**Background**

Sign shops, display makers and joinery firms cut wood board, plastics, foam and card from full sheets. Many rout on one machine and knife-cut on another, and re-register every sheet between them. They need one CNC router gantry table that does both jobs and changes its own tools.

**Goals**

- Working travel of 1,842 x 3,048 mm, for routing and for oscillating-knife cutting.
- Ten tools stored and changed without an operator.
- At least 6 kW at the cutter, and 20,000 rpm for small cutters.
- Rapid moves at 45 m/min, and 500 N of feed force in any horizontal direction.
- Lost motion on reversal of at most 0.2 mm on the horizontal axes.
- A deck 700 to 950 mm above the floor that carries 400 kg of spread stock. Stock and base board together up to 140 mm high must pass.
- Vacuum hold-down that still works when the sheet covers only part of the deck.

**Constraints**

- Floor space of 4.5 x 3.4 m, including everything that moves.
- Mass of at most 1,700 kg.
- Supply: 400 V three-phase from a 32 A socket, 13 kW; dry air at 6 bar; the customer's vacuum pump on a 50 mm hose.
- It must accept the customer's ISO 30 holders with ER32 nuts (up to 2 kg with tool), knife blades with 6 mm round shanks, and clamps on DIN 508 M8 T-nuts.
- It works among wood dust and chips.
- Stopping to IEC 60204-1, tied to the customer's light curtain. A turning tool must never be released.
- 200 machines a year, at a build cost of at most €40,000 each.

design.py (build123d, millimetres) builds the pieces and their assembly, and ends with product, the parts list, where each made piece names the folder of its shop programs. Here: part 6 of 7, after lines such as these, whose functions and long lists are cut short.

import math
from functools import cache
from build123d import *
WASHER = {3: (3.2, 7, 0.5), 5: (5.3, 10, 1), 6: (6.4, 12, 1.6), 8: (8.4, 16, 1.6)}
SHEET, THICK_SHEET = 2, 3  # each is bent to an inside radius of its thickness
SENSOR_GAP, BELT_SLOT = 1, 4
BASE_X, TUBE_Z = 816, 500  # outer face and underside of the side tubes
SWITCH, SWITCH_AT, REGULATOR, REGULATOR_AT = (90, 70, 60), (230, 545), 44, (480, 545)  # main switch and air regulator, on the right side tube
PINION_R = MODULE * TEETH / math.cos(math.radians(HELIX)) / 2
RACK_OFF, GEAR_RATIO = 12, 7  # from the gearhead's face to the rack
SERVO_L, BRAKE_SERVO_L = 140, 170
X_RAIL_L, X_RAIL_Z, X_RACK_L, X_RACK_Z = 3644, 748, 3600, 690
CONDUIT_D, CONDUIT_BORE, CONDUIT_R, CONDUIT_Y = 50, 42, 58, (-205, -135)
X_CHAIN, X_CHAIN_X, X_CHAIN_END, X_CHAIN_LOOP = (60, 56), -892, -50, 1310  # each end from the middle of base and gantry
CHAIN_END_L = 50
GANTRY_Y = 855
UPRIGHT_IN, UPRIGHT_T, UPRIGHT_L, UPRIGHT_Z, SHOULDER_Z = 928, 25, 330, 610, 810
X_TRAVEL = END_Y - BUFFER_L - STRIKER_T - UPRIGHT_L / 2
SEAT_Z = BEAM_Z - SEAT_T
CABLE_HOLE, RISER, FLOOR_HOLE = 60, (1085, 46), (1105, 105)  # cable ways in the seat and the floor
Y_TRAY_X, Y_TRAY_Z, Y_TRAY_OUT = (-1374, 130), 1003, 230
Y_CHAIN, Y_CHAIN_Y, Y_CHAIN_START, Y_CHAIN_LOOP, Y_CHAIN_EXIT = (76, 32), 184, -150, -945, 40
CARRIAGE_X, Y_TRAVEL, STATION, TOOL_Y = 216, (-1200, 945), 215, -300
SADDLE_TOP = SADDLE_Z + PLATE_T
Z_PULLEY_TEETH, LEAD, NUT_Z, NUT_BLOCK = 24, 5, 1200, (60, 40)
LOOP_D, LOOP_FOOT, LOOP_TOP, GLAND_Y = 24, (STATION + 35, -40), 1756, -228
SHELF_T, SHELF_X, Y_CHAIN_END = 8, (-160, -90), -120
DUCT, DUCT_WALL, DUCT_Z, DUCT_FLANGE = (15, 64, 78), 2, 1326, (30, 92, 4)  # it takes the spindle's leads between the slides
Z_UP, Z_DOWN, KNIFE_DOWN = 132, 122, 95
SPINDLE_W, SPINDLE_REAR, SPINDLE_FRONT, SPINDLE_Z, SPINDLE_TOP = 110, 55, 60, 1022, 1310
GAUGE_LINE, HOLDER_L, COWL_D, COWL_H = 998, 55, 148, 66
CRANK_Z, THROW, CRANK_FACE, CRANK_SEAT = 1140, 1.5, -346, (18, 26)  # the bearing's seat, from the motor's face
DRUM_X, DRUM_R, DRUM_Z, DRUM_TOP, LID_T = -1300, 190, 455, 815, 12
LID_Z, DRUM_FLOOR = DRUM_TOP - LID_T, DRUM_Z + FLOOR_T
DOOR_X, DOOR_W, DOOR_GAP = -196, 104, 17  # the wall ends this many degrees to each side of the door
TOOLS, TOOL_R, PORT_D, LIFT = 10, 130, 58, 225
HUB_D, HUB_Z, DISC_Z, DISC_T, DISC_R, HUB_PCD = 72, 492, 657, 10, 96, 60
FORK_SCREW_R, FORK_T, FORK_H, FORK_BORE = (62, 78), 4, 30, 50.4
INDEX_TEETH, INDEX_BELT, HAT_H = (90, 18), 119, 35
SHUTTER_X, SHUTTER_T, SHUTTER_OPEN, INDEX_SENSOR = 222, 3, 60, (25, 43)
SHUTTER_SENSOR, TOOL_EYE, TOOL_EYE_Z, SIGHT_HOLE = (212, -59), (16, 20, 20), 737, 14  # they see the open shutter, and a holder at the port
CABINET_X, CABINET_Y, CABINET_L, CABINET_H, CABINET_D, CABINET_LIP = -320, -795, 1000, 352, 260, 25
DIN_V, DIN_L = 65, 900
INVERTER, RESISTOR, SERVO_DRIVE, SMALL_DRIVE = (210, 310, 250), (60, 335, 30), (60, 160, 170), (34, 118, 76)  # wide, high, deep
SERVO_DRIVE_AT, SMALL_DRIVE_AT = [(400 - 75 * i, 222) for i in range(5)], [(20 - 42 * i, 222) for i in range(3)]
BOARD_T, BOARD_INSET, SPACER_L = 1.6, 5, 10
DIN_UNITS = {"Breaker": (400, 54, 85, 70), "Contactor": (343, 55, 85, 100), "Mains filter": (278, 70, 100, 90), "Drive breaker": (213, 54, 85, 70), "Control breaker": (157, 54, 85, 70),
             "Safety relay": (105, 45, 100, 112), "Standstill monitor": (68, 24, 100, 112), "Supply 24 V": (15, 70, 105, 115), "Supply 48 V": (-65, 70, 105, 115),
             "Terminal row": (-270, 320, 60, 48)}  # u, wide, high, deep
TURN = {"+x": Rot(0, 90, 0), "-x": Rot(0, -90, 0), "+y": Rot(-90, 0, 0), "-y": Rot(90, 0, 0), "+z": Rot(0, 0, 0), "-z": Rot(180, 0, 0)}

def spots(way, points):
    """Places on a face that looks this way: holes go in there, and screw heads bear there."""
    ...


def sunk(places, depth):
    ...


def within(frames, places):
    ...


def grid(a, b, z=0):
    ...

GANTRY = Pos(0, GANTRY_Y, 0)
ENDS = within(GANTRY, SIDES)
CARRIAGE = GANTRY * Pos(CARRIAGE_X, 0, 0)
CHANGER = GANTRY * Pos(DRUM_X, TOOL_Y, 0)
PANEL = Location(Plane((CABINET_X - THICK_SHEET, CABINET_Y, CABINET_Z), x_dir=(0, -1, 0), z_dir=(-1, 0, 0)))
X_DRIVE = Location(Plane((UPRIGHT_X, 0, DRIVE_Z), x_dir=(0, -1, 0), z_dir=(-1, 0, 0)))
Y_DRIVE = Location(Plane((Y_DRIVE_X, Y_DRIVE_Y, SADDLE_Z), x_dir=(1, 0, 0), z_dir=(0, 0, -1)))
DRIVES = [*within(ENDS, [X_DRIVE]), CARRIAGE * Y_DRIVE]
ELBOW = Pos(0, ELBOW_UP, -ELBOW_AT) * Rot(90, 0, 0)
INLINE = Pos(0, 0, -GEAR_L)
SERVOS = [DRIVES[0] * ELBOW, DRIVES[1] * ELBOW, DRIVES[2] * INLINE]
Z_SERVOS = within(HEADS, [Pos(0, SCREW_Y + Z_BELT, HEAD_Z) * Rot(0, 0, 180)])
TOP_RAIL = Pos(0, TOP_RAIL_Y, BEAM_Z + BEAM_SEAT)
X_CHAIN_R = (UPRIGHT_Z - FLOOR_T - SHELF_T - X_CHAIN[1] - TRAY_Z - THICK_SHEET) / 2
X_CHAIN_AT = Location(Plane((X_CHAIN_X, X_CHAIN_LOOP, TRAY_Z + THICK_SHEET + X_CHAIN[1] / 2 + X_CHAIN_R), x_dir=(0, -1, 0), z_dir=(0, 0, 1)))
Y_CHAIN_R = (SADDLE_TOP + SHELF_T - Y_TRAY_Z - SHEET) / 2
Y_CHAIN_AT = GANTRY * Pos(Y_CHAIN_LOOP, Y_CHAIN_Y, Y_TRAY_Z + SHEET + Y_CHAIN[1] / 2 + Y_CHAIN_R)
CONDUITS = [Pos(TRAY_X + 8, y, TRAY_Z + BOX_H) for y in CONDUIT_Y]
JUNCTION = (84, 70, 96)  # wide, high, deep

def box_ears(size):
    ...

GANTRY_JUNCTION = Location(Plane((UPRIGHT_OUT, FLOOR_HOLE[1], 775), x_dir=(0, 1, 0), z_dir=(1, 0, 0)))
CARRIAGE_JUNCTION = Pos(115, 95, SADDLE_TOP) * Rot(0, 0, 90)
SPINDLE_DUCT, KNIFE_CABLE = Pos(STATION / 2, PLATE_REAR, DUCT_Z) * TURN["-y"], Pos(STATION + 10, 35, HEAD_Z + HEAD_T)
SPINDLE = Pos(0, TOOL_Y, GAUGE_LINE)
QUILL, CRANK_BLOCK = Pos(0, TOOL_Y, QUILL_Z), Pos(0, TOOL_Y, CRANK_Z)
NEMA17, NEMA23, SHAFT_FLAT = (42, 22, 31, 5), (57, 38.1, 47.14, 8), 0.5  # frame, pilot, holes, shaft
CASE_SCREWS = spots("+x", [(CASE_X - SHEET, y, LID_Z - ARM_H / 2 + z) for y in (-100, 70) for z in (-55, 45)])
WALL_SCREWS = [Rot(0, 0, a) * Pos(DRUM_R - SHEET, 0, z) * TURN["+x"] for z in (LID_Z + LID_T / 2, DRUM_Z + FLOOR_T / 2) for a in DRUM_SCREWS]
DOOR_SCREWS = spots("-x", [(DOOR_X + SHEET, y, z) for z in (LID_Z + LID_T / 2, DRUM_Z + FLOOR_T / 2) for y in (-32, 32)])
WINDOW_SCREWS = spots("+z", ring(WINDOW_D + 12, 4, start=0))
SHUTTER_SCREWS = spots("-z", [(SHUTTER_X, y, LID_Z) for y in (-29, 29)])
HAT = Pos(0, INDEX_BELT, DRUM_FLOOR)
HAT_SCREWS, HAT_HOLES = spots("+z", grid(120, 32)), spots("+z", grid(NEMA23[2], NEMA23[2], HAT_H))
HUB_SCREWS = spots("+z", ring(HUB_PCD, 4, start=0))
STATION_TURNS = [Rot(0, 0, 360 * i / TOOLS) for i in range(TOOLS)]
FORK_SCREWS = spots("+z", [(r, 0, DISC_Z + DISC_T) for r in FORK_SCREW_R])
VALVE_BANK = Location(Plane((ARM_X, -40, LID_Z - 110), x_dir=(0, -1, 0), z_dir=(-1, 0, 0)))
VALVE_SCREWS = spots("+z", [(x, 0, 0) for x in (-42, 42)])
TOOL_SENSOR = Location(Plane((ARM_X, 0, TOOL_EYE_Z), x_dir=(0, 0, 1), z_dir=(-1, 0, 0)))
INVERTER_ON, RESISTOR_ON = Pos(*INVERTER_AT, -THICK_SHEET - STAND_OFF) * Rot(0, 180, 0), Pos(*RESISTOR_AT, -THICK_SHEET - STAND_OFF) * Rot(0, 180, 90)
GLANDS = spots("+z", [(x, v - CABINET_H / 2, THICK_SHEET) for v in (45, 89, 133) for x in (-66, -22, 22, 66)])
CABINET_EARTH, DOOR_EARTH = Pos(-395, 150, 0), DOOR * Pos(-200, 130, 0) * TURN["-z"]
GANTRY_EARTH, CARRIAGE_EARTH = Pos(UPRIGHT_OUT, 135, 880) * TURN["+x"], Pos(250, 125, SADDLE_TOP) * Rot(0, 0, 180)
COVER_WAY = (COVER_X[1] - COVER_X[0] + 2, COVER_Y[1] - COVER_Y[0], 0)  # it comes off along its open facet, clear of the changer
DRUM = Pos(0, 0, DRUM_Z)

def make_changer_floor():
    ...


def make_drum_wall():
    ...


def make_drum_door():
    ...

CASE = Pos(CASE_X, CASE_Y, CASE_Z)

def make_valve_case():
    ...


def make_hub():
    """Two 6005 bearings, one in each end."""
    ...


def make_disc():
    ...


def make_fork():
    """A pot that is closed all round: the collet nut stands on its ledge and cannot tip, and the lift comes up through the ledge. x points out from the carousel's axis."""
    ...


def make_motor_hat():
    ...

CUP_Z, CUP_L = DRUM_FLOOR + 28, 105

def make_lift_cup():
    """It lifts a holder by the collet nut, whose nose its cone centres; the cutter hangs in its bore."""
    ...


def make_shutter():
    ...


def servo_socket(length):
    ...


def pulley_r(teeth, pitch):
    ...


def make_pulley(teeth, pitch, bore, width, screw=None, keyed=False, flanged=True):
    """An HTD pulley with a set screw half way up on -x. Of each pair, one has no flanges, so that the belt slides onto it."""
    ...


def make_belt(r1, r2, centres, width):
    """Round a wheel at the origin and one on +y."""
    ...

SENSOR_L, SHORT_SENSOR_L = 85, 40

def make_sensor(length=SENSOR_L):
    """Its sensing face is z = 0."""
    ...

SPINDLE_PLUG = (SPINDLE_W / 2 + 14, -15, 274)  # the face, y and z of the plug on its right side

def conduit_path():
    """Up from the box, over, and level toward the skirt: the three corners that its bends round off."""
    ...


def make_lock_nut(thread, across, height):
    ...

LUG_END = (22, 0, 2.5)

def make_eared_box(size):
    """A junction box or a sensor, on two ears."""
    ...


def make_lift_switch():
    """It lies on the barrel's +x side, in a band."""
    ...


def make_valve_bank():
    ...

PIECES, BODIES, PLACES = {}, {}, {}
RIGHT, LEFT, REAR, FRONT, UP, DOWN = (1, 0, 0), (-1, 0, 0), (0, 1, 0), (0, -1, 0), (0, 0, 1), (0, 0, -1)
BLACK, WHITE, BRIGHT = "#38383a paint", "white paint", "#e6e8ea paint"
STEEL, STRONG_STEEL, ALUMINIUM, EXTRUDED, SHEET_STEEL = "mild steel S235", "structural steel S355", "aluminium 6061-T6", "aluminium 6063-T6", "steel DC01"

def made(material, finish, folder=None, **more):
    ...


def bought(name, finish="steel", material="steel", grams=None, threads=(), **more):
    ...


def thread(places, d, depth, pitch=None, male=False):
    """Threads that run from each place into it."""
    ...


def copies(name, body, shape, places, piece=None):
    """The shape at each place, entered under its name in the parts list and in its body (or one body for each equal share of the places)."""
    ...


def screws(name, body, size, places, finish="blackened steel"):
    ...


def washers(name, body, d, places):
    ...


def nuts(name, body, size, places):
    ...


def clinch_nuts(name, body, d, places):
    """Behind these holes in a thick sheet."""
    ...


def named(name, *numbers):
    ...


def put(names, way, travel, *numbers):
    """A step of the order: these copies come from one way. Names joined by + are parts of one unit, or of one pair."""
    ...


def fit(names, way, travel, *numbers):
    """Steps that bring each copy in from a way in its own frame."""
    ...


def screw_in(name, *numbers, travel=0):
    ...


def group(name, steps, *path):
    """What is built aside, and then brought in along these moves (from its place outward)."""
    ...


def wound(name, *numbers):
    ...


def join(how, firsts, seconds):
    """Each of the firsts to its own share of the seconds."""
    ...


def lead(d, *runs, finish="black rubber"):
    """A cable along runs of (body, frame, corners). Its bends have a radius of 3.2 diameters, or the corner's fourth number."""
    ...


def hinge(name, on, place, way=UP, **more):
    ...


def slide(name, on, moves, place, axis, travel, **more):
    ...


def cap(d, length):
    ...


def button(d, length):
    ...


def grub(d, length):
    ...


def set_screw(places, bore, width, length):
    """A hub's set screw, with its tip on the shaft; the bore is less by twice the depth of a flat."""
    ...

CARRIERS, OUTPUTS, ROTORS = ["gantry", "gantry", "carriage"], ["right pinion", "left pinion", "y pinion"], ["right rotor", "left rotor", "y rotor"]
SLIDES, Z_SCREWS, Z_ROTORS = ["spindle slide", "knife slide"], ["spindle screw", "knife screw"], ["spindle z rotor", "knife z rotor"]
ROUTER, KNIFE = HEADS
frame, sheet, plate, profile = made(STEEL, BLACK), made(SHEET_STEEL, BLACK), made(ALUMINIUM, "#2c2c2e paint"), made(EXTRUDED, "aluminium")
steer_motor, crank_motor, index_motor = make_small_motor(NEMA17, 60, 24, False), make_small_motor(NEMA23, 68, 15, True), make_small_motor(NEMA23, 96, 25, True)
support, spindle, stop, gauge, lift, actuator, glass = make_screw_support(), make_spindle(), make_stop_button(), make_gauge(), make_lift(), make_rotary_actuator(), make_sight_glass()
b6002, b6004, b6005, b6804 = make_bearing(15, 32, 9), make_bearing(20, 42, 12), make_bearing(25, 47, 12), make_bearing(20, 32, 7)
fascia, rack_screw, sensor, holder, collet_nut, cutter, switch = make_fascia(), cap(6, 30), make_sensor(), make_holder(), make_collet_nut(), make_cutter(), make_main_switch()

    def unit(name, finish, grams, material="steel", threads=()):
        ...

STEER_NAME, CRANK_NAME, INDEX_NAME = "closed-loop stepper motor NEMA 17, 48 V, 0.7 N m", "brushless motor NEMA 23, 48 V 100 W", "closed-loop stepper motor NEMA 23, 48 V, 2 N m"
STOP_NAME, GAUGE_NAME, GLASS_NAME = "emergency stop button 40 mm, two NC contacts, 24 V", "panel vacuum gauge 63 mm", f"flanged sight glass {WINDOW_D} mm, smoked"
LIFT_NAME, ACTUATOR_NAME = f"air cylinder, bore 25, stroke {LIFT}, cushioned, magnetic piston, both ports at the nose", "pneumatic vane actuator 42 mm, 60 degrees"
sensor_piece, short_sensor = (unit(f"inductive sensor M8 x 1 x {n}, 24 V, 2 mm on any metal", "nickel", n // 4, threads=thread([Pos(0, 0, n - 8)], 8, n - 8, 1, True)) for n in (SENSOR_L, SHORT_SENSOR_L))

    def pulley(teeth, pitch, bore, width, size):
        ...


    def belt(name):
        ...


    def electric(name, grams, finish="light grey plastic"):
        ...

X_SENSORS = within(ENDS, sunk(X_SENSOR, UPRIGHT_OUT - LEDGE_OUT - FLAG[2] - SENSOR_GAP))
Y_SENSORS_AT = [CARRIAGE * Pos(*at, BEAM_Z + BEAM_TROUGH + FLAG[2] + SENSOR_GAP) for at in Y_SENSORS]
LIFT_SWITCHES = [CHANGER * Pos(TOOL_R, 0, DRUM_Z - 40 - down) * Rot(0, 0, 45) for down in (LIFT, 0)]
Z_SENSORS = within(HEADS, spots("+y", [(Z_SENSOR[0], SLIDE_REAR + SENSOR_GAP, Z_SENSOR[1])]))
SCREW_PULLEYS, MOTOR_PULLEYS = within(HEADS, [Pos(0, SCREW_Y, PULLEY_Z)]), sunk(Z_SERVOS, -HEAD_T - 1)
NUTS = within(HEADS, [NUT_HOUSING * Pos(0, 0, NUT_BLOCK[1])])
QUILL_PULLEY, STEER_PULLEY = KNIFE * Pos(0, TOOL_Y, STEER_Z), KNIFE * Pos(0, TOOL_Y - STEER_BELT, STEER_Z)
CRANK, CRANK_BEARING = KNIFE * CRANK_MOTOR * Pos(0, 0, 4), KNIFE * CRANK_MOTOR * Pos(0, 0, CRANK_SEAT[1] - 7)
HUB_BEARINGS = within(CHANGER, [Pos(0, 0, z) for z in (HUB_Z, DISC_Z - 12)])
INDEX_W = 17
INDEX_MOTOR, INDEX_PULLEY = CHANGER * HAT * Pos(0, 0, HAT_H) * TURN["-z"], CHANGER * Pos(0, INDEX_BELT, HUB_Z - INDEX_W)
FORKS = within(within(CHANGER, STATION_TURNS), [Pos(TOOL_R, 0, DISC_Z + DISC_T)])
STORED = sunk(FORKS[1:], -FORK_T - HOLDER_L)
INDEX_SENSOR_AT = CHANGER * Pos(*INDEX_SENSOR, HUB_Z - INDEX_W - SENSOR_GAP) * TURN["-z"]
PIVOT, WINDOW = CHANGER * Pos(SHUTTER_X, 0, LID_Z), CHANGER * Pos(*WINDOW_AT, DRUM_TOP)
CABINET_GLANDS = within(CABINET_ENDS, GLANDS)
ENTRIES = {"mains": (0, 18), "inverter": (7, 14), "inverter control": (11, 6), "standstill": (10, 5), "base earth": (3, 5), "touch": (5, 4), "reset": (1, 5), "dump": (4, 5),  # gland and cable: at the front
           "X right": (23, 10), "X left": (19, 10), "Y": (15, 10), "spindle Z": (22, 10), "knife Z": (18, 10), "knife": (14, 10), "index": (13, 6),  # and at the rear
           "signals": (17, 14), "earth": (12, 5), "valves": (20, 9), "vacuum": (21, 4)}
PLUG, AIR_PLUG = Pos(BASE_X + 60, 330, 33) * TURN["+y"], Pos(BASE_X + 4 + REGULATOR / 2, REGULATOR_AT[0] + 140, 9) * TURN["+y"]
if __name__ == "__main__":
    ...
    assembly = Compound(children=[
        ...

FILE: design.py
        *copies("Hub bearing inner", "gantry", b6005[0], HUB_BEARINGS, {"bought": "BEARING 6005"}),  # Hub bearing inner
        *copies("Hub bearing outer", "carousel", b6005[1], HUB_BEARINGS, {"bought": "BEARING 6005"}),  # Hub bearing outer
        *copies("Hub", "carousel", make_hub(), CHANGER * Pos(0, 0, HUB_Z), made(ALUMINIUM, "aluminium")),  # Hub
        *copies("Disc", "carousel", make_disc(), CHANGER * Pos(0, 0, DISC_Z), made(ALUMINIUM, "aluminium")),  # Disc
        *screws("Disc screw", "carousel", cap(5, 20), within(PLACES["Disc"], sunk(HUB_SCREWS, -DISC_T))),  # Disc screw
        *copies("Fork", "carousel", make_fork(), FORKS, made("acetal (POM)", "white plastic")),  # Fork
        *screws("Fork screw", "carousel", cap(5, 12), within(within(CHANGER, STATION_TURNS), sunk(FORK_SCREWS, -FORK_T))),  # Fork screw
        *copies("Tool holder", "carousel", holder, STORED),  # Tool holder
        *copies("Collet nut", "carousel", collet_nut, STORED),  # Collet nut
        *copies("Cutter", "carousel", cutter, STORED),  # Cutter
        *copies("Carousel pulley", "carousel", make_pulley(INDEX_TEETH[0], 5, 43, INDEX_W, flanged=False), CHANGER * Pos(0, 0, HUB_Z - INDEX_W), pulley(INDEX_TEETH[0], 5, 43, INDEX_W, None)),  # Carousel pulley
        *screws("Carousel pulley screw", "carousel", cap(5, 25), within(PLACES["Carousel pulley"][0] * TURN["-z"], HUB_SCREWS)),  # Carousel pulley screw
        *copies("Changer floor", "gantry", make_changer_floor(), CHANGER * DRUM, made(ALUMINIUM, BLACK)),  # Changer floor
        *copies("Motor hat", "gantry", make_motor_hat(), CHANGER * HAT, sheet),  # Motor hat
        *clinch_nuts("Hat nut", "gantry", 4, within(CHANGER * HAT, HAT_HOLES)),  # Hat nut
        *washers("Hat washer", "gantry", 5, within(CHANGER * HAT, sunk(HAT_SCREWS, -THICK_SHEET))),  # Hat washer
        *screws("Hat screw", "gantry", cap(5, 12), sunk(PLACES["Hat washer"], -WASHER[5][2])),  # Hat screw
        *copies("Index motor", "gantry", index_motor[0], INDEX_MOTOR, unit(INDEX_NAME, "black paint", 1000)),  # Index motor
        *copies("Index rotor", "index rotor", index_motor[1], INDEX_MOTOR, unit(INDEX_NAME, "steel", 250)),  # Index rotor
        *screws("Index motor screw", "gantry", cap(4, 10), within(INDEX_MOTOR, spots("-z", grid(NEMA23[2], NEMA23[2], -5)))),  # Index motor screw
        *copies("Index pulley", "index rotor", make_pulley(INDEX_TEETH[1], 5, NEMA23[3], INDEX_W, 4), INDEX_PULLEY, pulley(INDEX_TEETH[1], 5, NEMA23[3], INDEX_W, 4)),  # Index pulley
        *screws("Index pulley screw", "index rotor", grub(4, 6), set_screw(INDEX_PULLEY, NEMA23[3] - 2 * SHAFT_FLAT, INDEX_W, 6)),  # Index pulley screw
        *copies("Index belt", "gantry", make_belt(*(pulley_r(n, 5) for n in INDEX_TEETH), INDEX_BELT, 12), CHANGER * Pos(0, 0, HUB_Z - INDEX_W + 2.5), belt("timing belt HTD 535-5M-12")),  # Index belt
        *copies("Index sensor", "gantry", make_sensor(SHORT_SENSOR_L), INDEX_SENSOR_AT, short_sensor),  # Index sensor
        *nuts("Index sensor nut", "gantry", "ISO4035 M8x1", CHANGER * Pos(*INDEX_SENSOR, DRUM_Z) * TURN["-z"]),  # Index sensor nut
        *copies("Lift barrel", "gantry", lift[0], CHANGER * Pos(TOOL_R, 0, DRUM_Z), unit(LIFT_NAME, "aluminium", 420, "stainless steel", thread([Pos(0, 0, 22)], 22, 22, 1.5, True))),  # Lift barrel
        *copies("Lift nut", "gantry", make_lock_nut(22, 32, 8), CHANGER * Pos(TOOL_R, 0, DRUM_FLOOR), bought("cylinder nose nut M22 x 1.5", "zinc steel", threads=thread([Pos(0, 0, 8)], 22, 8, 1.5))),  # Lift nut
        *copies("Lift rod", "lift", lift[1], PLACES["Lift barrel"][0], unit(LIFT_NAME, "steel", 220, threads=thread([Pos(0, 0, CUP_Z + 18 - DRUM_Z)], 10, 22, 1.25, True))),  # Lift rod
        *copies("Lift cup", "lift", make_lift_cup(), CHANGER * Pos(TOOL_R, 0, CUP_Z), made(ALUMINIUM, "aluminium")),  # Lift cup
        *copies("Lift switch", "gantry", make_lift_switch(), LIFT_SWITCHES, electric("magnetic cylinder switch 24 V, with clamp band", 15, "steel")),  # Lift switch
        *copies("Shutter actuator", "gantry", actuator[0], PIVOT, unit(ACTUATOR_NAME, "aluminium", 160, "aluminium")),  # Shutter actuator
        *copies("Shutter shaft", "shutter", actuator[1], PIVOT, unit(ACTUATOR_NAME, "steel", 70, threads=thread([Pos(0, 0, LID_T + 1 + SHUTTER_T)], 4, 10))),  # Shutter shaft
        *screws("Actuator screw", "gantry", cap(4, 10), within(CHANGER, sunk(SHUTTER_SCREWS, -4))),  # Actuator screw
        *copies("Shutter", "shutter", make_shutter(), PIVOT * Pos(0, 0, LID_T + 1), made(SHEET_STEEL, "black paint")),  # Shutter
        *screws("Shutter screw", "shutter", button(4, 10), sunk(PLACES["Shutter"], -SHUTTER_T)),  # Shutter screw
        *copies("Shutter sensor", "gantry", make_sensor(SHORT_SENSOR_L), CHANGER * Pos(*SHUTTER_SENSOR, DRUM_TOP) * TURN["-z"], short_sensor),  # Shutter sensor
        *nuts("Shutter sensor nut", "gantry", "ISO4035 M8x1", CHANGER * Pos(*SHUTTER_SENSOR, LID_Z) * TURN["-z"]),  # Shutter sensor nut
        *copies("Tool sensor", "gantry", make_eared_box(TOOL_EYE), CHANGER * TOOL_SENSOR, electric("optical sensor 24 V, 130 mm, with background suppression", 20, "black plastic")),  # Tool sensor
        *screws("Tool sensor screw", "gantry", cap(4, 12), within(PLACES["Tool sensor"], sunk(box_ears(TOOL_EYE), -4))),  # Tool sensor screw
        *copies("Window rim", "gantry", glass[0], WINDOW, unit(GLASS_NAME, "grey paint", 22, "aluminium")),  # Window rim
        *copies("Window pane", "gantry", glass[1], WINDOW, unit(GLASS_NAME, "black plastic", 6, "PC")),  # Window pane
        *screws("Window screw", "gantry", button(4, 12), within(WINDOW, sunk(WINDOW_SCREWS, -4)), "zinc steel"),  # Window screw
        *copies("Valve bank", "gantry", make_valve_bank(), CHANGER * VALVE_BANK, unit("bank of three 5/2 air valves, 24 V 2 W, with six sensor sockets and one multipole plug", "aluminium", 380, "aluminium")),  # Valve bank
        *screws("Valve bank screw", "gantry", cap(4, 25), within(CHANGER * VALVE_BANK, sunk(VALVE_SCREWS, -16))),  # Valve bank screw
        *copies("Drum wall", "gantry", make_drum_wall(), CHANGER * DRUM, sheet),  # Drum wall
        *screws("Wall screw", "gantry", button(4, 10), within(CHANGER, sunk(WALL_SCREWS, -SHEET))),  # Wall screw
        *copies("Drum door", "gantry", make_drum_door(), CHANGER * Pos(DOOR_X, 0, DRUM_Z), sheet),  # Drum door
        *screws("Drum door screw", "gantry", button(4, 10), within(CHANGER, sunk(DOOR_SCREWS, -SHEET))),  # Drum door screw
        *copies("Valve case", "gantry", make_valve_case(), CHANGER * CASE, sheet),  # Valve case
        *screws("Case screw", "gantry", button(5, 10), within(CHANGER, sunk(CASE_SCREWS, -SHEET))),  # Case screw
    ])


    # ---- Motion
    PINION_TURN, SCREW_TURN = math.degrees(1 / PINION_R), -360 / LEAD  # degrees for each mm of travel
    AXES, Z_AXES = ["X", "X", "Y"], ["spindle Z", "knife Z"]
    RANGES = {"X": (-X_TRAVEL - GANTRY_Y, X_TRAVEL - GANTRY_Y), "Y": [x - CARRIAGE_X for x in Y_TRAVEL], "spindle Z": (-Z_DOWN, Z_UP), "knife Z": (-KNIFE_DOWN, Z_UP)}
    # The controller narrows each Z range by the measured length of the tool, so that no edge reaches the deck
    joints = [
        slide("X", "base", "gantry", GANTRY * Pos(0, 0, X_RAIL_Z), REAR, RANGES["X"]),
        slide("Y", "gantry", "carriage", CARRIAGE * TOP_RAIL, RIGHT, RANGES["Y"]),
        *[slide(axis, "carriage", body, nut, UP, RANGES[axis]) for axis, body, nut in zip(Z_AXES, SLIDES, NUTS)],
        *[hinge(body, on, place) for body, on, place in zip(OUTPUTS + ROTORS, 2 * CARRIERS, DRIVES + SERVOS)],
        *[hinge(body, "carriage", place) for body, place in zip(Z_SCREWS + Z_ROTORS, SCREW_PULLEYS + MOTOR_PULLEYS)],
        hinge("spindle", "spindle slide", ROUTER * SPINDLE),
        hinge("quill", "knife slide", KNIFE * QUILL),
        hinge("steering rotor", "knife slide", STEER_PULLEY),
        hinge("crank", "knife slide", CRANK),
        slide("ram", "quill", "ram", KNIFE * QUILL, UP, (-THROW - 0.5, THROW + 0.5)),  # the crank alone sets its stroke, and its roller's outer ring turns by itself
        hinge("carousel", "gantry", CHANGER * DRUM),
        hinge("index rotor", "gantry", INDEX_PULLEY),
        hinge("shutter", "gantry", PIVOT, range=[0, SHUTTER_OPEN]),
        slide("lift", "gantry", "lift", PLACES["Lift barrel"][0], UP, (0, LIFT), after={"shutter": SHUTTER_OPEN}),
    ]
    couples = [
        *[{"follows": body, "drive": axis, "ratio": sign * PINION_TURN, "between": [pinion, rack], "unit": True}
          for body, axis, sign, pinion, rack in zip(OUTPUTS, AXES, (-1, 1, 1), named("Pinion"), named("X rack") + named("Y rack"))],
        *[{"follows": rotor, "drive": body, "ratio": GEAR_RATIO, "between": [hub, shaft], "unit": True}
          for rotor, body, hub, shaft in zip(ROTORS, OUTPUTS, named("X gearhead input") + named("Y gearhead input"), named("X gearhead output") + named("Y gearhead output"))],
        *[{"follows": body, "drive": axis, "ratio": SCREW_TURN, "between": [screw, nut], "unit": True} for body, axis, screw, nut in zip(Z_SCREWS, Z_AXES, named("Ball screw"), named("Ball nut"))],
        *[{"follows": Z_ROTORS[n - 1], "drive": Z_SCREWS[n - 1], "between": [f"Servo pulley-{n}", f"Screw pulley-{n}"], "belt": f"Z belt-{n}"} for n in (1, 2)],
        {"follows": "steering rotor", "drive": "quill", "between": ["Steering pulley-1", "Quill pulley-1"], "belt": "Steering belt-1"},
        {"follows": "index rotor", "drive": "carousel", "between": ["Index pulley-1", "Carousel pulley-1"], "belt": "Index belt-1"},
    ]
    stops = [{"joint": axis, "at": at, "between": pair} for axis, pairs in {
        "X": (["X striker-1", "X buffer-3"], ["X striker-2", "X buffer-2"]),
        "Y": (["Stop pin-1", "Y buffer-1"], ["Stop pin-2", "Y buffer-2"]),
        "spindle Z": (["Ball nut-1", "Spindle buffer-1"], ["Top buffer-1", "Screw support-1"]),
        "knife Z": (["Ball nut-2", "Knife buffer-1"], ["Top buffer-2", "Screw support-2"])}.items() for at, pair in zip(RANGES[axis], pairs)]
    drives = [  # motor torque times gearing, less its losses; the cylinders at 6 bar
        *[{"joint": axis, "by": [f"Servo-{n}", f"Servo rotor-{n}"], "rated": 950, "peak": 2850, "speed": 833} for n, axis in enumerate(AXES, 1)],
        *[{"joint": axis, "by": [f"Z servo-{n}", f"Z servo rotor-{n}"], "rated": 2600, "peak": 7800, "speed": 250, "brake": True} for n, axis in enumerate(Z_AXES, 1)],
        {"joint": "spindle", "by": ["Spindle body-1", "Spindle rotor-1"], "rated": 6, "peak": 7.2, "speed": 24000 * 6},
        {"joint": "quill", "by": ["Steering motor-1", "Steering rotor-1"], "rated": 1.5, "peak": 2, "speed": 1800},
        {"joint": "crank", "by": ["Crank motor-1", "Crank rotor-1"], "rated": 0.12, "peak": 0.36, "speed": 8000 * 6},
        {"joint": "carousel", "by": ["Index motor-1", "Index rotor-1"], "rated": 7, "peak": 9.5, "speed": 180},
        {"joint": "lift", "by": ["Lift barrel-1", "Lift rod-1"], "rated": 240, "peak": 290, "speed": 200},
        {"joint": "shutter", "by": ["Shutter actuator-1", "Shutter shaft-1"], "rated": 0.8, "peak": 0.9, "speed": 300},
    ]

    # ---- Joins
    # The screws and set screws of all that moves go in with threadlocker, air and vacuum threads with sealant; the finished machine skims its own deck
    tubes, legs = ["Side tube-1", "Left side tube-1"], named("Corner leg") + named("Middle leg")
    rails = ["Low rail-1", "Rear tray rail-1", "Front tray rail-1", "Low rail-2"]
    joins = [
        *[[cross, tube, "weld"] for cross in named("Tie tube") + named("Cross tube") + named("Manifold") for tube in tubes],
        *join("weld", named("Tube cap") + legs, 2 * (tubes + tubes[::-1]) + tubes),
        *join("weld", named("Cross end"), named("Cross tube")),
        *join("weld", named("Sole"), legs),
        *join("weld", 2 * rails, named("Corner leg") + named("Middle leg", 1, 2, 2, 1)),
        *join("weld", legs, named("Low cross rail", 3, 3, 1, 1, 2, 2)),
        *join("weld", 2 * named("Bearer"), named("Low cross rail", 1, 2)),
        *join("weld", named("Manifold cap") + named("Inlet") + named("Valve socket"), named("Manifold")),
        *join("weld", named("Chain support"), named("Support plate")),
        *join("weld", named("Cabinet end") + named("Cabinet runner"), named("Cabinet")),
        *join("weld", ["Left panel-1", "Right panel-1"], named("Hood")),
        *join("glue", named("Plank cap"), named("Plank")),
        *join("glue", named("Door seal") + named("Y buffer"), named("Cabinet door") + named("Y buffer base")),
        *join("glue", ["Spindle buffer-1", "Knife buffer-1", *named("Top buffer")], named("Foot block") + named("Ball nut")),
        *join("glue", named("Foot bearing inner"), named("Ball screw")),  # this and the next two: a retaining compound that lets go when warmed
        *join("glue", named("Hub bearing inner"), named("Carousel shaft")),
        ["Crank bearing inner-1", "Crank-1", "glue"],
        *join("clamp", [name + "-1" for name in DIN_UNITS], named("DIN rail")),
        *join("clamp", named("Servo rotor"), named("X gearhead input") + named("Y gearhead input")),
        *join("clamp", named("Lift switch"), named("Lift barrel")),
        *join("clamp", named("Tool holder", 1), named("Spindle rotor")),  # the spindle's springs draw it into the taper by its pull stud, and air frees it
        *join("clamp", named("Cutter"), named("Tool holder")),
        *join("rests", named("Collet nut")[1:], named("Fork")[1:]),
        *join("press", named("Dowel") + named("Diamond pin"), 2 * named("Upright", 1, 2, 2)),
        *[pair for pins, pieces in (("Beam", named("Beam seat")), ("Saddle", named("Saddle")), ("Slide", named("Slide")), ("Spindle", named("Spindle mount")), ("Knife", ["Quill block-1", "Crank block-1"]))
          for pair in join("press", named(f"{pins} dowel") + named(f"{pins} diamond pin"), 2 * pieces)],
        *join("press", named("Cheek dowel") + named("Cheek diamond pin"), 2 * named("Saddle") + named("Cheek")),
        *join("press", named("Stop pin"), named("Carriage plate")),
        *join("press", named("Pinion"), named("X gearhead output") + named("Y gearhead output")),
        *[pair for nut, piece in (("Box nut", "Conduit box"), ("Wall nut", "Cabinet"), ("Back nut", "Cabinet"), ("Strap nut", "Hood strap"), ("Hat nut", "Motor hat")) for pair in join("press", named(nut), named(piece))],
        *join("press", named("Quill bearing outer") + named("Quill bearing inner"), ["Quill block-1", "Quill-1"]),
        *join("press", named("Hub bearing outer"), named("Hub")),
        ["Crank bearing outer-1", "Crank block-1", "press"],
        *join("press", named("Ram bush"), named("Quill")),
        *join("press", ["Crank pin-1", "Crank roller-1"], ["Crank-1", "Crank pin-1"]),
    ]

    # ---- Order of assembly
    # No belt is wound: each is an endless one, laid round its flanged pulley, slid over the plain one, and tightened by sliding the motor out
    def four(n):
        return range(4 * n - 3, 4 * n + 1)

    def pinion_drive(n):
        kind, m = ("X", n) if n < 3 else ("Y", 1)
        return [
            {"put": [f"{kind} gearhead{part}-{m}" for part in ("", " output", " input")]}, *fit("Motor plate", UP, 60, n), *screw_in("Gearhead screw", *four(n)),
            *fit("Pinion", UP, 40, n), *fit("Pinion washer", UP, 10, n), *screw_in("Pinion screw", n)]

    def its_servo(n):
        return [*fit("Servo + Servo rotor", DOWN, 60, n), *screw_in("Servo screw", *four(n)), *screw_in("Collar screw", n, travel=60)]

    def x_drive(n):
        return [*pinion_drive(n), *fit("Pinion guard", UP, 50, n), *screw_in("Pinion guard screw", 2 * n - 1, 2 * n), *its_servo(n)]

    def beam_end(n):
        return [{"put": named("End plate", n)}, *fit("Stop collar + Stop knob", UP, 40, n), *fit("Stop contact", DOWN, 40, n)]

    def tool(n, *path):
        return group(f"tool {n}", [{"put": named("Tool holder", n)}, put("Collet nut", DOWN, 40, n), put("Cutter", DOWN, 60, n)], *path)

    def earth(*numbers):
        return [*fit("Earth lug", UP, 20, *numbers), *screw_in("Earth screw", *numbers)]

    def earth_stud(n):
        return [*screw_in("Earth stud", n), *fit("Stud lug", UP, 20, n), *fit("Earth nut", UP, 20, n)]

    weldment = [
        {"put": ["Side tube-1"]}, put("Tie tube", LEFT, 100), put("Left side tube", LEFT, 100), *fit("Tube cap", REAR, 50),
        put("Cross tube", UP, 150), *fit("Cross end", RIGHT, 50), put("Manifold", UP, 250), *fit("Manifold cap", RIGHT, 50), *fit("Valve socket", UP, 30), put("Inlet", DOWN, 200),
        put("Corner leg", DOWN, 500), put("Middle leg", DOWN, 500), put("Low cross rail", FRONT, 250, 1), put("Low cross rail", REAR, 250, 2, 3),
        put("Low rail", RIGHT, 200), put("Rear tray rail", LEFT, 200), put("Front tray rail", LEFT, 200), put("Bearer", DOWN, 200),
        put("Sole", DOWN, 50), put("Levelling foot", DOWN, 100)]
    cabinet = [
        {"put": ["Cabinet-1"]}, *fit("Wall nut", UP, 15), *fit("Back nut", UP, 15), *fit("Cabinet end", UP, 50), put("Cabinet runner", DOWN, 30), *earth_stud(1),
        *[step for name in ("Cabinet gland", "Motor gland", "Gland reducer", "Lead gland", "Blanking plug") for step in fit(name, UP, 30)], *fit("Cabinet nut", DOWN, 30),
        *fit("Filter", UP, 30, 1, 2), *fit("Fan", UP, 40), *screw_in("Fan screw"),
        *group("DIN row", [{"put": ["DIN rail-1"]}, *[put(name, FRONT, DIN_L) for name in list(DIN_UNITS)[::-1]]], (-50, 0, 0), (0, 0, CABINET_LIP), (-300, 0, 0)), *screw_in("DIN screw"),
        *[put(name, LEFT, 300) for name in ("Servo drive", "Small drive")], *screw_in("Drive screw"), put("Inverter spacer", RIGHT, 20), put("Inverter", RIGHT, 50), put("Brake resistor", RIGHT, 50), *screw_in("Inverter screw"),
        *[put(name, LEFT, 300) for name in ("Board spacer", "Motion board", "Valve board")], *screw_in("Board screw")]
    base = [
        *weldment, *fit("Zone valve + Valve nipple", UP, 30), *fit("Gauge fitting", UP, 30), *fit("Vacuum switch", UP, 30), *fit("Grommet", UP, 20),
        put("Plank", UP, 100), *screw_in("Plank screw", travel=300), put("Hose elbow", DOWN, 30), *fit("Plank cap", DOWN, 30),
        *group("cabinet", cabinet, (-900, 0, 0)), *screw_in("Cabinet screw"), *earth(1),
        *group("cabinet door", [{"put": ["Cabinet door-1"]}, *fit("Door seal", DOWN, 20), *fit("Filter", UP, 30, 3, 4), *screw_in("Filter screw"), *earth_stud(2)], (-300, 0, 0)), *screw_in("Door screw"),
        *[step for name in ("Window skirt", "Plain skirt", "End skirt") for step in fit(name, UP, 150)], *screw_in("Skirt screw"),
        put("Tray bracket", LEFT, 100), *screw_in("Bracket screw"), put("Tray", LEFT, 200),
        *group("conduit box", [{"put": ["Conduit box-1"]}, *fit("Box nut", UP, 15)], (-200, 0, 0)), *screw_in("Tray screw"),
        *group("box lid", [{"put": ["Box lid-1"]}, put("Conduit", UP, 30), put("Conduit nut", DOWN, 110)], (0, 0, 110), (-300, 0, 0)), *screw_in("Box screw"),
        put("X chain end", UP, 100, 1), *screw_in("X chain screw"),
        *[step for n in (1, 2) for step in group(f"chain support {n}", [{"put": named("Support plate", n)}, put("Chain support", LEFT, 50, n)], (-250, 0, 0))], *screw_in("Support screw"),
        *group("side beam", [{"put": ["Side beam-1"]}, put("Touch sensor", UP, 30), *screw_in("Touch screw"), put("Register pin", UP, 30), put("Small gland", LEFT, 30)], (150, 0, 0)),
        put("Left side beam", LEFT, 150), *screw_in("Side beam screw", travel=120), *fit("X flag", UP, 30), *screw_in("X flag screw"),
        *fit("X rail", UP, 50), *screw_in("X rail screw"), *fit("X rack", DOWN, 50), *screw_in("X rack screw"), put("X block", REAR, 1150),
        *group("apron", [{"put": ["Apron-1"]}, put("Gauge + Gauge dial", FRONT, 60, 1), put("Gauge + Gauge dial", FRONT, 60, 2), put("Gauge clamp", REAR, 60), put("Gauge nut", REAR, 20)], (0, -100, 0)), *screw_in("Apron screw"),
        *group("fascia", [{"put": ["Fascia-1"]}, *fit("X buffer", UP, 20, 3, 4)], (0, -120, 0)),
        *group("rear plate", [{"put": ["Rear plate-1"]}, *fit("X buffer", UP, 20, 1, 2)], (0, 120, 0)), *screw_in("Fascia screw"),
        put("Main switch + Switch handle", RIGHT, 150), *screw_in("Switch screw"), put("Air regulator", RIGHT, 150), *screw_in("Regulator screw"),
        put("Dump valve", RIGHT, 150), *screw_in("Dump valve screw"), put("Mains plug", UP, 100), put("Air plug", UP, 100), put("Reset switch + Reset button", UP, 100)]
    gantry = [
        *fit("Upright", RIGHT, 150), *screw_in("X block screw"), *fit("Dowel + Diamond pin", UP, 40), put("Beam seat", UP, 50), *screw_in("Seat screw"),
        put("X striker", FRONT, 40, 1), put("X striker", REAR, 40, 2, 3), *screw_in("Striker screw"), put("Beam dowel + Beam diamond pin", UP, 40), put("Beam", UP, 100), *screw_in("Beam screw"), *fit("X sensor", UP, 100), *fit("X sensor nut", UP, 30), *earth(2, 3),
        *[step for n, side in ((1, 1), (2, -1)) for step in group(f"X drive {n}", x_drive(n), (0, 0, -110), (side * 300, 0, 0))], *fit("X mesh washer", UP, 20), *screw_in("X mesh screw"),
        *fit("Junction box", UP, 200, 1, 2), *screw_in("Junction screw", 1, 2, 3, 4),
        *fit("Cover floor", RIGHT, 300), *screw_in("Floor screw"), *screw_in("Jack screw"),
        *group("chain arm", [{"put": ["Chain arm-1"]}, put("X chain end", DOWN, 50, 2), *screw_in("X chain end screw")], (0, 0, -20), (-400, 0, 0)), *screw_in("Chain arm screw"),
        *fit("Cover flank", REAR, 50), *screw_in("Flank screw"), *fit("Rail guard", FRONT, 50), *screw_in("Guard screw"),
        *fit("Y rail", UP, 50), *screw_in("Y rail screw"), put("Y rack", UP, 50), *screw_in("Y rack screw"), put("Y flag", UP, 40), *screw_in("Y flag screw"), *fit("Y buffer base + Y buffer", UP, 40), *screw_in("Buffer screw"),
        put("Low block", RIGHT, 1150), put("Top block", RIGHT, 1150),
        *group("right end", beam_end(1), (100, 0, 0)), *group("left end", beam_end(2), (-100, 0, 0)), *screw_in("End plate screw"),
        put("Y tray", REAR, 50), *screw_in("Y tray screw")]
    saddle = [
        {"put": ["Saddle-1"]}, *group("Y drive", pinion_drive(3), (0, 0, -120)), put("Y mesh washer", UP, 20), *screw_in("Y mesh screw"), *its_servo(3),
        put("Saddle dowel + Saddle diamond pin", FRONT, 40), put("Cheek dowel", UP, 40, 1, 2), put("Cheek", UP, 50), *screw_in("Cheek screw", 1, 2, 3, 4), put("Cheek dowel", UP, 40, 3), put("Cheek diamond pin", UP, 40),
        put("Y sensor", UP, 100), put("Sensor nut", UP, 50, 1, 2), *earth(4)]
    z_drives = [
        {"put": ["Head plate-1"]}, put("Head grommet", UP, 40), put("Screw support + Support rings", DOWN, 50), *screw_in("Screw support screw"),
        put("Z servo + Z servo rotor", DOWN, 60), put("Z servo washer", UP, 20), *screw_in("Z servo screw"), put("Z servo nut", DOWN, 200),
        *[step for n in (1, 2) for step in group(f"ball screw {n}", [
            {"put": [f"Ball screw-{n}", f"Ball nut-{n}"]}, put("Nut block", DOWN, 220, n), *screw_in("Nut screw", *four(n)), put("Top buffer", UP, 230, n)], (0, 0, -80))],
        put("Pulley key", RIGHT, 15), put("Screw pulley", UP, 40), put("Servo pulley", UP, 40), *screw_in("Z pulley screw"), wound("Z belt")]
    carriage = [
        *group("saddle", saddle, (0, 6, 0), (0, 0, 100)), *screw_in("Top block screw"),
        *group("carriage plate", [{"put": ["Carriage plate-1"]}, put("Cable duct", REAR, 90), *screw_in("Duct screw"), put("Stop pin", REAR, 30)], (0, -100, 0)),
        *screw_in("Low block screw"), *screw_in("Saddle screw"), *screw_in("Cheek screw", 5, 6, 7, 8),
        put("Foot block", FRONT, 100), *screw_in("Sill screw"), put("Foot bearing outer + Foot bearing inner", UP, 30), put("Spindle buffer", FRONT, 100), put("Knife buffer", FRONT, 100),
        put("Junction box", REAR, 150, 3), *screw_in("Junction screw", 5, 6),
        *group("Z drives", z_drives, (0, 0, 450)), *screw_in("Head screw"), *screw_in("Cheek screw", 9, 10, 11, 12), *fit("Z sensor", UP, 100), put("Sensor nut", REAR, 50, 3, 4),
        *fit("Z rail", UP, 50), *screw_in("Z rail screw"), put("Z block", UP, 350), put("Slide", FRONT, 50), *screw_in("Z block screw"), *screw_in("Nut block screw"), put("Slide dowel + Slide diamond pin", FRONT, 40),
        put("Chain shelf", REAR, 100), *screw_in("Shelf screw"), put("Y chain end", UP, 100), *screw_in("Y chain screw"), *screw_in("Y chain end screw"),
        *[step for n in (1, 2) for step in group(f"hood strap {n}", [{"put": named("Hood strap", n)}, *fit("Strap nut", UP, 15, 2 * n - 1, 2 * n)], (0, 0, 150))], *screw_in("Strap screw"),
        *group("hood", [{"put": ["Hood-1"]}, put("Left panel", LEFT, 120), put("Right panel", RIGHT, 50), put("Loop gland", UP, 30, 1), put("Gland nut", DOWN, 30)], (0, 0, 600)),
        *screw_in("Panel screw"), *screw_in("Hood screw"), put("Flange spacer", DOWN, 50), *screw_in("Flange screw")]
    router = [
        {"put": [f"{name}-1" for name in ("Spindle body", "Spindle rotor", "Spindle cowl", "Spindle terminal box", "Spindle connector", "Spindle air port", "Release button", "Spindle plug")]},
        *group("spindle mount", [{"put": ["Spindle mount-1"]}, put("Spindle dowel + Spindle diamond pin", FRONT, 40)], (0, 50, 0)), *screw_in("Spindle screw"), *tool(1, (0, 0, -100))]
    knife = [
        {"put": ["Quill block-1"]}, put("Knife dowel + Knife diamond pin", REAR, 40, 1),
        *group("quill", [{"put": ["Quill-1"]}, put("Ram bush", DOWN, 60, 1), put("Ram bush", UP, 30, 2), put("Quill bearing outer + Quill bearing inner", UP, 110, 1)], (0, 0, -120)),
        put("Quill bearing outer + Quill bearing inner", UP, 60, 2), put("Quill sensor", RIGHT, 40), put("Quill sensor nut", RIGHT, 40),
        put("Steering plate", UP, 50), *screw_in("Steering plate screw"), put("Steering motor + Steering rotor", DOWN, 80), put("Steering washer", UP, 20), *screw_in("Steering motor screw"),
        put("Quill spacer", UP, 50), put("Quill pulley", UP, 40), *screw_in("Quill pulley screw", travel=30), put("Steering pulley", UP, 40), *screw_in("Steering pulley screw"), wound("Steering belt"),
        put("Knife mount", REAR, 50), *group("crank block", [{"put": ["Crank block-1"]}, put("Knife dowel + Knife diamond pin", REAR, 40, 2), put("Crank bearing outer + Crank bearing inner", FRONT, 40)], (0, -120, 0)),
        *screw_in("Knife screw"), put("Ram", UP, 300), put("Ram key", FRONT, 30), *screw_in("Key screw"), put("Blade", DOWN, 40), *screw_in("Blade screw"),
        *group("crank", [{"put": ["Crank motor-1", "Crank rotor-1"]}, *fit("Crank", UP, 30), *screw_in("Crank screw"), *fit("Crank pin", UP, 20), *fit("Crank roller", UP, 20)], (0, -80, 0)),
        *screw_in("Crank motor screw"), put("Cover post", FRONT, 30), *screw_in("Post screw"), put("Loop gland", UP, 30, 2)]
    carousel = [
        {"put": ["Hub-1"]}, put("Hub bearing outer + Hub bearing inner", DOWN, 30, 1), put("Hub bearing outer + Hub bearing inner", UP, 30, 2),
        put("Disc", UP, 30), *screw_in("Disc screw"), put("Fork", UP, 40), *screw_in("Fork screw"), put("Carousel pulley", DOWN, 30), *screw_in("Carousel pulley screw"),
        put("Carousel shaft", UP, 260), put("Shaft spacer", DOWN, 40)]
    changer_top = [
        {"put": ["Changer back-1"]}, put("Changer arm", FRONT, 50), *screw_in("Arm screw"), put("Changer lid", UP, 50), *screw_in("Lid screw"),
        put("Shutter actuator + Shutter shaft", DOWN, 30), *screw_in("Actuator screw"), put("Shutter", UP, 20), *screw_in("Shutter screw"), put("Window rim + Window pane", UP, 30), *screw_in("Window screw"),
        *fit("Valve bank", UP, 50), *screw_in("Valve bank screw"), *fit("Tool sensor", UP, 30), *screw_in("Tool sensor screw"), put("Shutter sensor", DOWN, 40), put("Shutter sensor nut", DOWN, 40)]
    changer = [
        {"put": ["Changer floor-1"]},
        *group("index drive", [{"put": ["Motor hat-1"]}, put("Hat nut", DOWN, 15), put("Index motor + Index rotor", UP, 50), *screw_in("Index motor screw"), put("Index pulley", DOWN, 40), *screw_in("Index pulley screw"), wound("Index belt")], (0, 0, 50)),
        put("Hat washer", UP, 20), *screw_in("Hat screw"), put("Index sensor", DOWN, 40), put("Index sensor nut", DOWN, 40), put("Lift barrel + Lift rod", DOWN, 80), put("Lift nut", UP, 60), put("Lift cup", UP, 40),
        put("Lift switch", DOWN, 320, 2), put("Lift switch", DOWN, 80, 1),
        *group("carousel", carousel, (0, 0, 200)), *screw_in("Shaft screw", 2), *[step for n in range(2, TOOLS + 1) for step in tool(n, (0, 0, 140))],
        *group("changer top", changer_top, (0, 0, 200)), *screw_in("Shaft screw", 1),
        put("Drum wall", DOWN, 720), *screw_in("Wall screw"), put("Drum door", LEFT, 50), *screw_in("Drum door screw"), put("Valve case", FRONT, 300), *screw_in("Case screw")]
    order = [
        *base, *gantry, *carriage,
        *group("router head", router, (0, -150, 0)), *screw_in("Mount screw"),
        *group("knife head", knife, (0, -150, 0)), *screw_in("Knife mount screw"), put("Knife cover", FRONT, 220), *screw_in("Knife cover screw"),
        *group("changer", changer, (0, -40, 0), (-400, 0, 0)), *screw_in("Back screw"), *fit("Drive cover", Vector(COVER_WAY).normalized(), 400), *screw_in("Cover screw")]

    # ---- Cables
    WORLD, LEFT_END, AIR, EARTH = Location(), ENDS[1], "blue plastic", "#8fb22a plastic"
    UNDER, OVER = (GANTRY_JUNCTION.position.Z + s * JUNCTION[1] / 2 for s in (-1, 1))
    HUB_TOP, (HUB_LEFT, HUB_RIGHT) = SADDLE_TOP + JUNCTION[2], (CARRIAGE_JUNCTION.position.X + s * JUNCTION[1] / 2 for s in (-1, 1))
    WINDOW_Z, BELOW, RISE_X, LOOP_R = 180, UPRIGHT_Z - 82, FLOOR_HOLE[0] + 25, 45  # through the skirts; under the cover's floor; up past the junction box; the spindle's Z loop
    TRUNKS = {  # diameter; its conduit and its lane there; its lane in the X chain, the riser and the beam; its lane in the Y chain
        "X right": (10, 0, (-5.5, -11), (-16, -17), None), "X left": (10, 0, (5.5, -11), (-5, -17), None), "Y": (10, 0, (-5.5, 0), (-16, -6), (-24, -6)),
        "spindle Z": (10, 0, (5.5, 0), (-5, -6), (-24, 6)), "knife Z": (10, 0, (-5.5, 11), (-16, 5), (-13, -6)), "knife": (10, 0, (5.5, 11), (-5, 5), (-13, 6)),
        "index": (6, 0, (-15, 0), (-16, 16), None), "spindle": (14, 1, (-11, -7), (11, -15), (1, 0)), "signals": (14, 1, (-7, 8), (11, 1), (15.5, 0)),
        "air": (8, 1, (4, -5), (11, 15), (26.5, -7)), "earth": (5, 1, (6, 8), (-6, 16), (26.5, 8)), "seal air": (4, None, None, (19, 11), (26.5, 1))}

    def terminal(name, end=1, side=0):
        u, w, h, deep = DIN_UNITS[name]
        return u + side * (w / 2 - 8), DIN_V + end * 0.38 * h, 0.7 * deep

    def on_row(u, end=1):
        return row_u + u, DIN_V + 23 * end, row_deep

    def strip(size, at, side=0):
        return at[0] + side * (size[0] / 2 - 8), at[1] - size[1] / 2 + 31, size[2]

    def front(size, at, v):
        return at[0], at[1] + v, size[2] - 10

    def header(at, u, v):
        return at[0] + u, at[1] + v, SPACER_L + BOARD_T

    def wire(d, a, b, out=205):
        return lead(d, ("base", PANEL, [a, (*a[:2], out), (*b[:2], out), b]))

    def phases(a, b, out):
        """Three cores of 6 mm2."""
        return [wire(5, terminal(a, 1, side), terminal(b, -1, side), out) for side in (-1, 0, 1)]

    def leaving(name, *points, inside=45, out=60):
        """From these points in the cabinet out through its gland, and so far on."""
        return ("base", PANEL, points), ("base", CABINET_GLANDS[ENTRIES[name][0]], [(0, 0, -inside), (0, 0, out)])

    def from_row(name, u, deep, out=60):
        """From the terminal row, along the cabinet in front of the units."""
        start, toward = on_row(u, -1), 1 if ENTRIES[name][0] < len(GLANDS) else -1
        return leaving(name, start, (*start[:2], deep), *[(CABINET_L / 2 - 110, start[1], deep)] * (toward > 0), out=out)

    def gland_at(name):
        return CABINET_GLANDS[ENTRIES[name][0]].position

    def to_conduit(name):
        """How far its lane in the conduit lies behind its gland."""
        _, n, (across, _), _, _ = TRUNKS[name]
        return CONDUIT_Y[n] + across - gland_at(name).Y

    def from_drive(name, n):
        start, deep = strip(SERVO_DRIVE, SERVO_DRIVE_AT[n], 1), 249 - 11 * n
        return leaving(name, start, (*start[:2], deep), (-330, start[1], deep), out=to_conduit(name))

    def x_chain(name):
        """Through its conduit and the X chain, to the left upright."""
        _, n, (y, e), (across, up), _ = TRUNKS[name]
        _, (_, _, z1), (x2, _, z2), (x3, _, z3), (mouth, _, _) = conduit_path()
        shift, r, bend = e * math.tan(math.radians(15)), X_CHAIN_R - up, CONDUIT_R - 0.5
        low, high, x = X_CHAIN_AT.position.Z - r, X_CHAIN_AT.position.Z + r, X_CHAIN_X - across
        return (("base", CONDUITS[n], [(mouth + 60, y, z3 + e), (x3 + shift, y, z3 + e, bend - e), (x2 + shift, y, z2 + e, bend + e), (-e, y, z1 + e, bend + e), (-e, y, low - CONDUITS[n].position.Z)]),
                ("base", WORLD, [(x, X_CHAIN_END - 18, low), (x, X_CHAIN_LOOP + r, low, r), (x, X_CHAIN_LOOP + r, high, r)]),
                ("gantry", LEFT_END, [(-x, FLOOR_HOLE[1] - across, high)]))

    def onward(name, x):
        """On from the X chain, under the cover's floor, to this x."""
        across, up = TRUNKS[name][3]
        return "gantry", LEFT_END, [(x, FLOOR_HOLE[1] - across, X_CHAIN_AT.position.Z + X_CHAIN_R - up)]

    def rising(name, top, x=None, z=None):
        """On from the X chain, and up through the cover's floor."""
        across, up = TRUNKS[name][3]
        return "gantry", LEFT_END, [(x or RISE_X + up, FLOOR_HOLE[1] - across, height) for height in (z or X_CHAIN_AT.position.Z + X_CHAIN_R - up, top)]

    def riser(name, end=LEFT_END, way=1):
        """Up through the seat, into the beam."""
        across, up = TRUNKS[name][3]
        return "gantry", end, [(RISER[0] + up, RISER[1] - across, z) for z in (SEAT_Z - 20, Y_TRAY_Z + 32 + up)][::way]

    def y_chain(name):
        """Up the riser, along the beam and through the Y chain, into the carriage's housing."""
        _, _, _, (across, up), (lane, tier) = TRUNKS[name]
        out, z, r, y = Y_CHAIN_EXIT - across, Y_TRAY_Z + 32 + up, Y_CHAIN_R - tier, Y_CHAIN_Y + lane
        low, high = Y_CHAIN_AT.position.Z - r, Y_CHAIN_AT.position.Z + r
        return (riser(name), ("gantry", GANTRY, [(out, across - RISER[1], z), (out, y, z), (Y_CHAIN_START + 40, y, low), (Y_CHAIN_LOOP - r, y, low, r), (Y_CHAIN_LOOP - r, y, high, r)]),
                ("carriage", CARRIAGE, [(Y_CHAIN_END + 35, y, high), (-25, 95 + lane, high)]))

    def to_carriage(name, start, *points):
        """One uncut cable from the base to the carriage."""
        return lead(TRUNKS[name][0], *start, *x_chain(name), rising(name, OVER + 25), *y_chain(name), ("carriage", CARRIAGE, points))

    def energy_chain(d, fixed, moving, frame, r, runs, lanes):
        return [lead(d, (fixed, frame, [(runs[0] - CHAIN_END_L, y, -r - z), (-r - z, y, -r - z, r + z), (-r - z, y, r + z, r + z)]),
                     (moving, frame, [(runs[1] - CHAIN_END_L, y, r + z)]), finish="#38383a plastic") for y, z in lanes]

    def to_spindle(lane, start, end=None):
        """Between the motors, through the duct, and down and up in a loop between the heads that takes the Z stroke; the seven lanes lie side by side."""
        (out, y, z), middle, level = SPINDLE_PLUG, SPINDLE_DUCT.position.X, DUCT_Z + 8 * lane
        x, rear, low, top = middle + 6 + 7 * lane, TOOL_Y + y + 2 * LOOP_R, SPINDLE_Z + 60, GAUGE_LINE + z + 9 * lane
        return (("carriage", CARRIAGE, [*start, (*start[-1][:2], level), (54, 35, level), (54, -62, level), (middle, -95, level), (middle, rear - 4, level), (x, rear, low + 110), (x, rear, low, LOOP_R)]),
                ("spindle slide", ROUTER, [(x, TOOL_Y + y, low, LOOP_R), *(end or [(x, TOOL_Y + y, top), (out, TOOL_Y + y, top)])]))

    def from_bank(d, at, z, *points, **more):
        """Down from the valve bank's underside to this height, and on."""
        return lead(d, ("gantry", CHANGER, [(*at, bank.Z - 22), (*at, z), *points]), **more)

    def under_inverter(x, deep):
        return (PANEL * INVERTER_ON * Pos(x, 14 - INVERTER[1] / 2, deep)).position

    def to_inverter(name, x, deep, z):
        """Round the cabinet's front, and up into its gland."""
        end, y = under_inverter(x, deep), gland_at(name).Y - 75
        return "base", WORLD, [(end.X, y, gland_at(name).Z), (end.X, y + 110, z), (end.X, end.Y, z), tuple(end)]

    def to_right_side(name, x, y):
        """Along the base, and out by the right skirt's window."""
        return "base", WORLD, [(x, gland_at(name).Y - 60, gland_at(name).Z), (x, y, WINDOW_Z), (BASE_X + 60, y, WINDOW_Z)]

    socket, z_socket = (Pos(*servo_socket(n)) for n in (SERVO_L, BRAKE_SERVO_L))
    x_socket, y_socket, z_socket = (X_DRIVE * ELBOW * socket).position, (Y_DRIVE * INLINE * socket).position, (ROUTER.inverse() * Z_SERVOS[0] * z_socket).position
    to_x_servo = [(x_socket.X + 36, 0, x_socket.Z), tuple(x_socket)]
    bank, tail, run = VALVE_BANK.position, X_SENSORS[0].position.X + SENSOR_L, Y_CHAIN_AT.position.Z + Y_CHAIN_R
    loop_r, loop_top = math.dist(LOOP_FOOT, (STATION, GLAND_Y)) / 2, LOOP_TOP - LOOP_D / 2
    (row_u, _, row_deep), index_end = terminal("Terminal row"), INDEX_SENSOR_AT.position.Z - SHORT_SENSOR_L
    line, load = ((BASE_X + SWITCH[2] / 2, SWITCH_AT[0] + s * 24, SWITCH_AT[1] - SWITCH[1] / 2) for s in (1, -1))
    z_tail, y_tail, quill_tail = Z_SENSORS[0].position.Y - GANTRY_Y + SENSOR_L, Y_SENSORS_AT[0].position.Z + SENSOR_L, 7 + SHORT_SENSOR_L + SENSOR_GAP
    lugs = [(place * Pos(*LUG_END)).position for place in (CABINET_EARTH, DOOR_EARTH, GANTRY_EARTH, CARRIAGE_EARTH)]
    motor_end, resistor_end = under_inverter(75, 200), under_inverter(40, 150)
    switches, air_way = [(CHANGER.inverse() * at * Pos(18, 0, 13)).position for at in LIFT_SWITCHES], (0, 4 + REGULATOR / 2)

    # Mains, 400 V three-phase 32 A, in 6 mm2: plug, main switch, breaker, contactor, filter and inverter. The earth core ends on the terminal row; cabinet, door and base
    # have a lead each from there, and so have both uprights and the carriage, by their junction boxes.
    # The inverter (18 A) feeds the spindle in 2.5 mm2, with single chain cores for its phases and its earth in the Z loop, and brakes it into the resistor.
    # Behind the 16 A breaker, in 2.5 mm2: five servo drives (9 A peak each), each with one uncut cable for power, encoder and brake to X right, X left, Y, spindle Z and knife Z.
    # 48 V 10 A, behind the same breaker: three small drives, by the knife cable to the steering and crank motors and by the index cable to the carousel's.
    # 24 V 20 A in 4 mm2, behind the 6 A breaker, with a fuse terminal for each load: both boards, safety relay, standstill monitor, Z brakes, the cabinet's fans and the spindle's.
    # The signals trunk (25 cores) and the junction boxes bring the motion board its X, Y, Z and index sensors, the lift's two switches, the shutter and tool sensors, and the spindle's
    # drawbar sensors, thermal switch and release button. The quill's sensor comes by the knife cable; tool length sensor, air pressure and vacuum switch have their own leads.
    # The valve board switches the eleven zone valves (0.33 A each) and the three air valves (lift, shutter, tool release). The release valve's coil is in series with
    # the standstill monitor, which watches the spindle's phases, so no output can free a turning tool. The seal air flows as long as the dump valve is open.
    # Stop, category 1 of IEC 60204-1: both stop buttons and the user's light curtain lie in series in both channels of the safety relay. At once it starts the quick stop of
    # every drive and of the inverter, and dumps the air: the gantry stands in 0.05 s and 22 mm, the spindle in 2 s. After 0.5 s it takes the drives' torque and lets the
    # Z brakes close; after 4 s it takes the inverter's and drops the contactor. The vacuum stays on. Only the reset switch, hung outside the curtain, closes it again.
    # The user's network lead takes a blanking plug's place. The ties and edge strips that hold cables to the frame are left off
    cables = [
        lead(18, ("base", PLUG, [(0, 0, 0), (0, 0, -75)]), ("base", WORLD, [(*line[:2], line[2] - 120), line])),
        lead(18, *leaving("mains", terminal("Breaker", -1), (*terminal("Breaker", -1)[:2], 193), inside=30, out=92),
             ("base", WORLD, [(560, gland_at("mains").Y - 92, WINDOW_Z), (560, load[1], WINDOW_Z), (*load[:2], WINDOW_Z), load])),
        lead(14, *leaving("inverter", terminal("Mains filter"), (*terminal("Mains filter")[:2], 175), (CABINET_L / 2 - 130, 110, 175), out=75), to_inverter("inverter", -60, 200, 125)),
        lead(6, *from_row("inverter control", 150, 165, 75), to_inverter("inverter control", -30, 170, 140)),
        lead(5, *leaving("standstill", terminal("Standstill monitor"), (*terminal("Standstill monitor")[:2], 135), (CABINET_L / 2 - 110, 125, 135), out=75), to_inverter("standstill", 0, 225, 140)),
        lead(7, ("base", WORLD, [tuple(resistor_end), (resistor_end.X, resistor_end.Y, 150), (resistor_end.X, resistor_end.Y + 95, 150)]),
             ("base", PANEL * RESISTOR_ON, [(0, RESISTOR[1] / 2 + y, RESISTOR[2] / 2) for y in (30, -14)])),
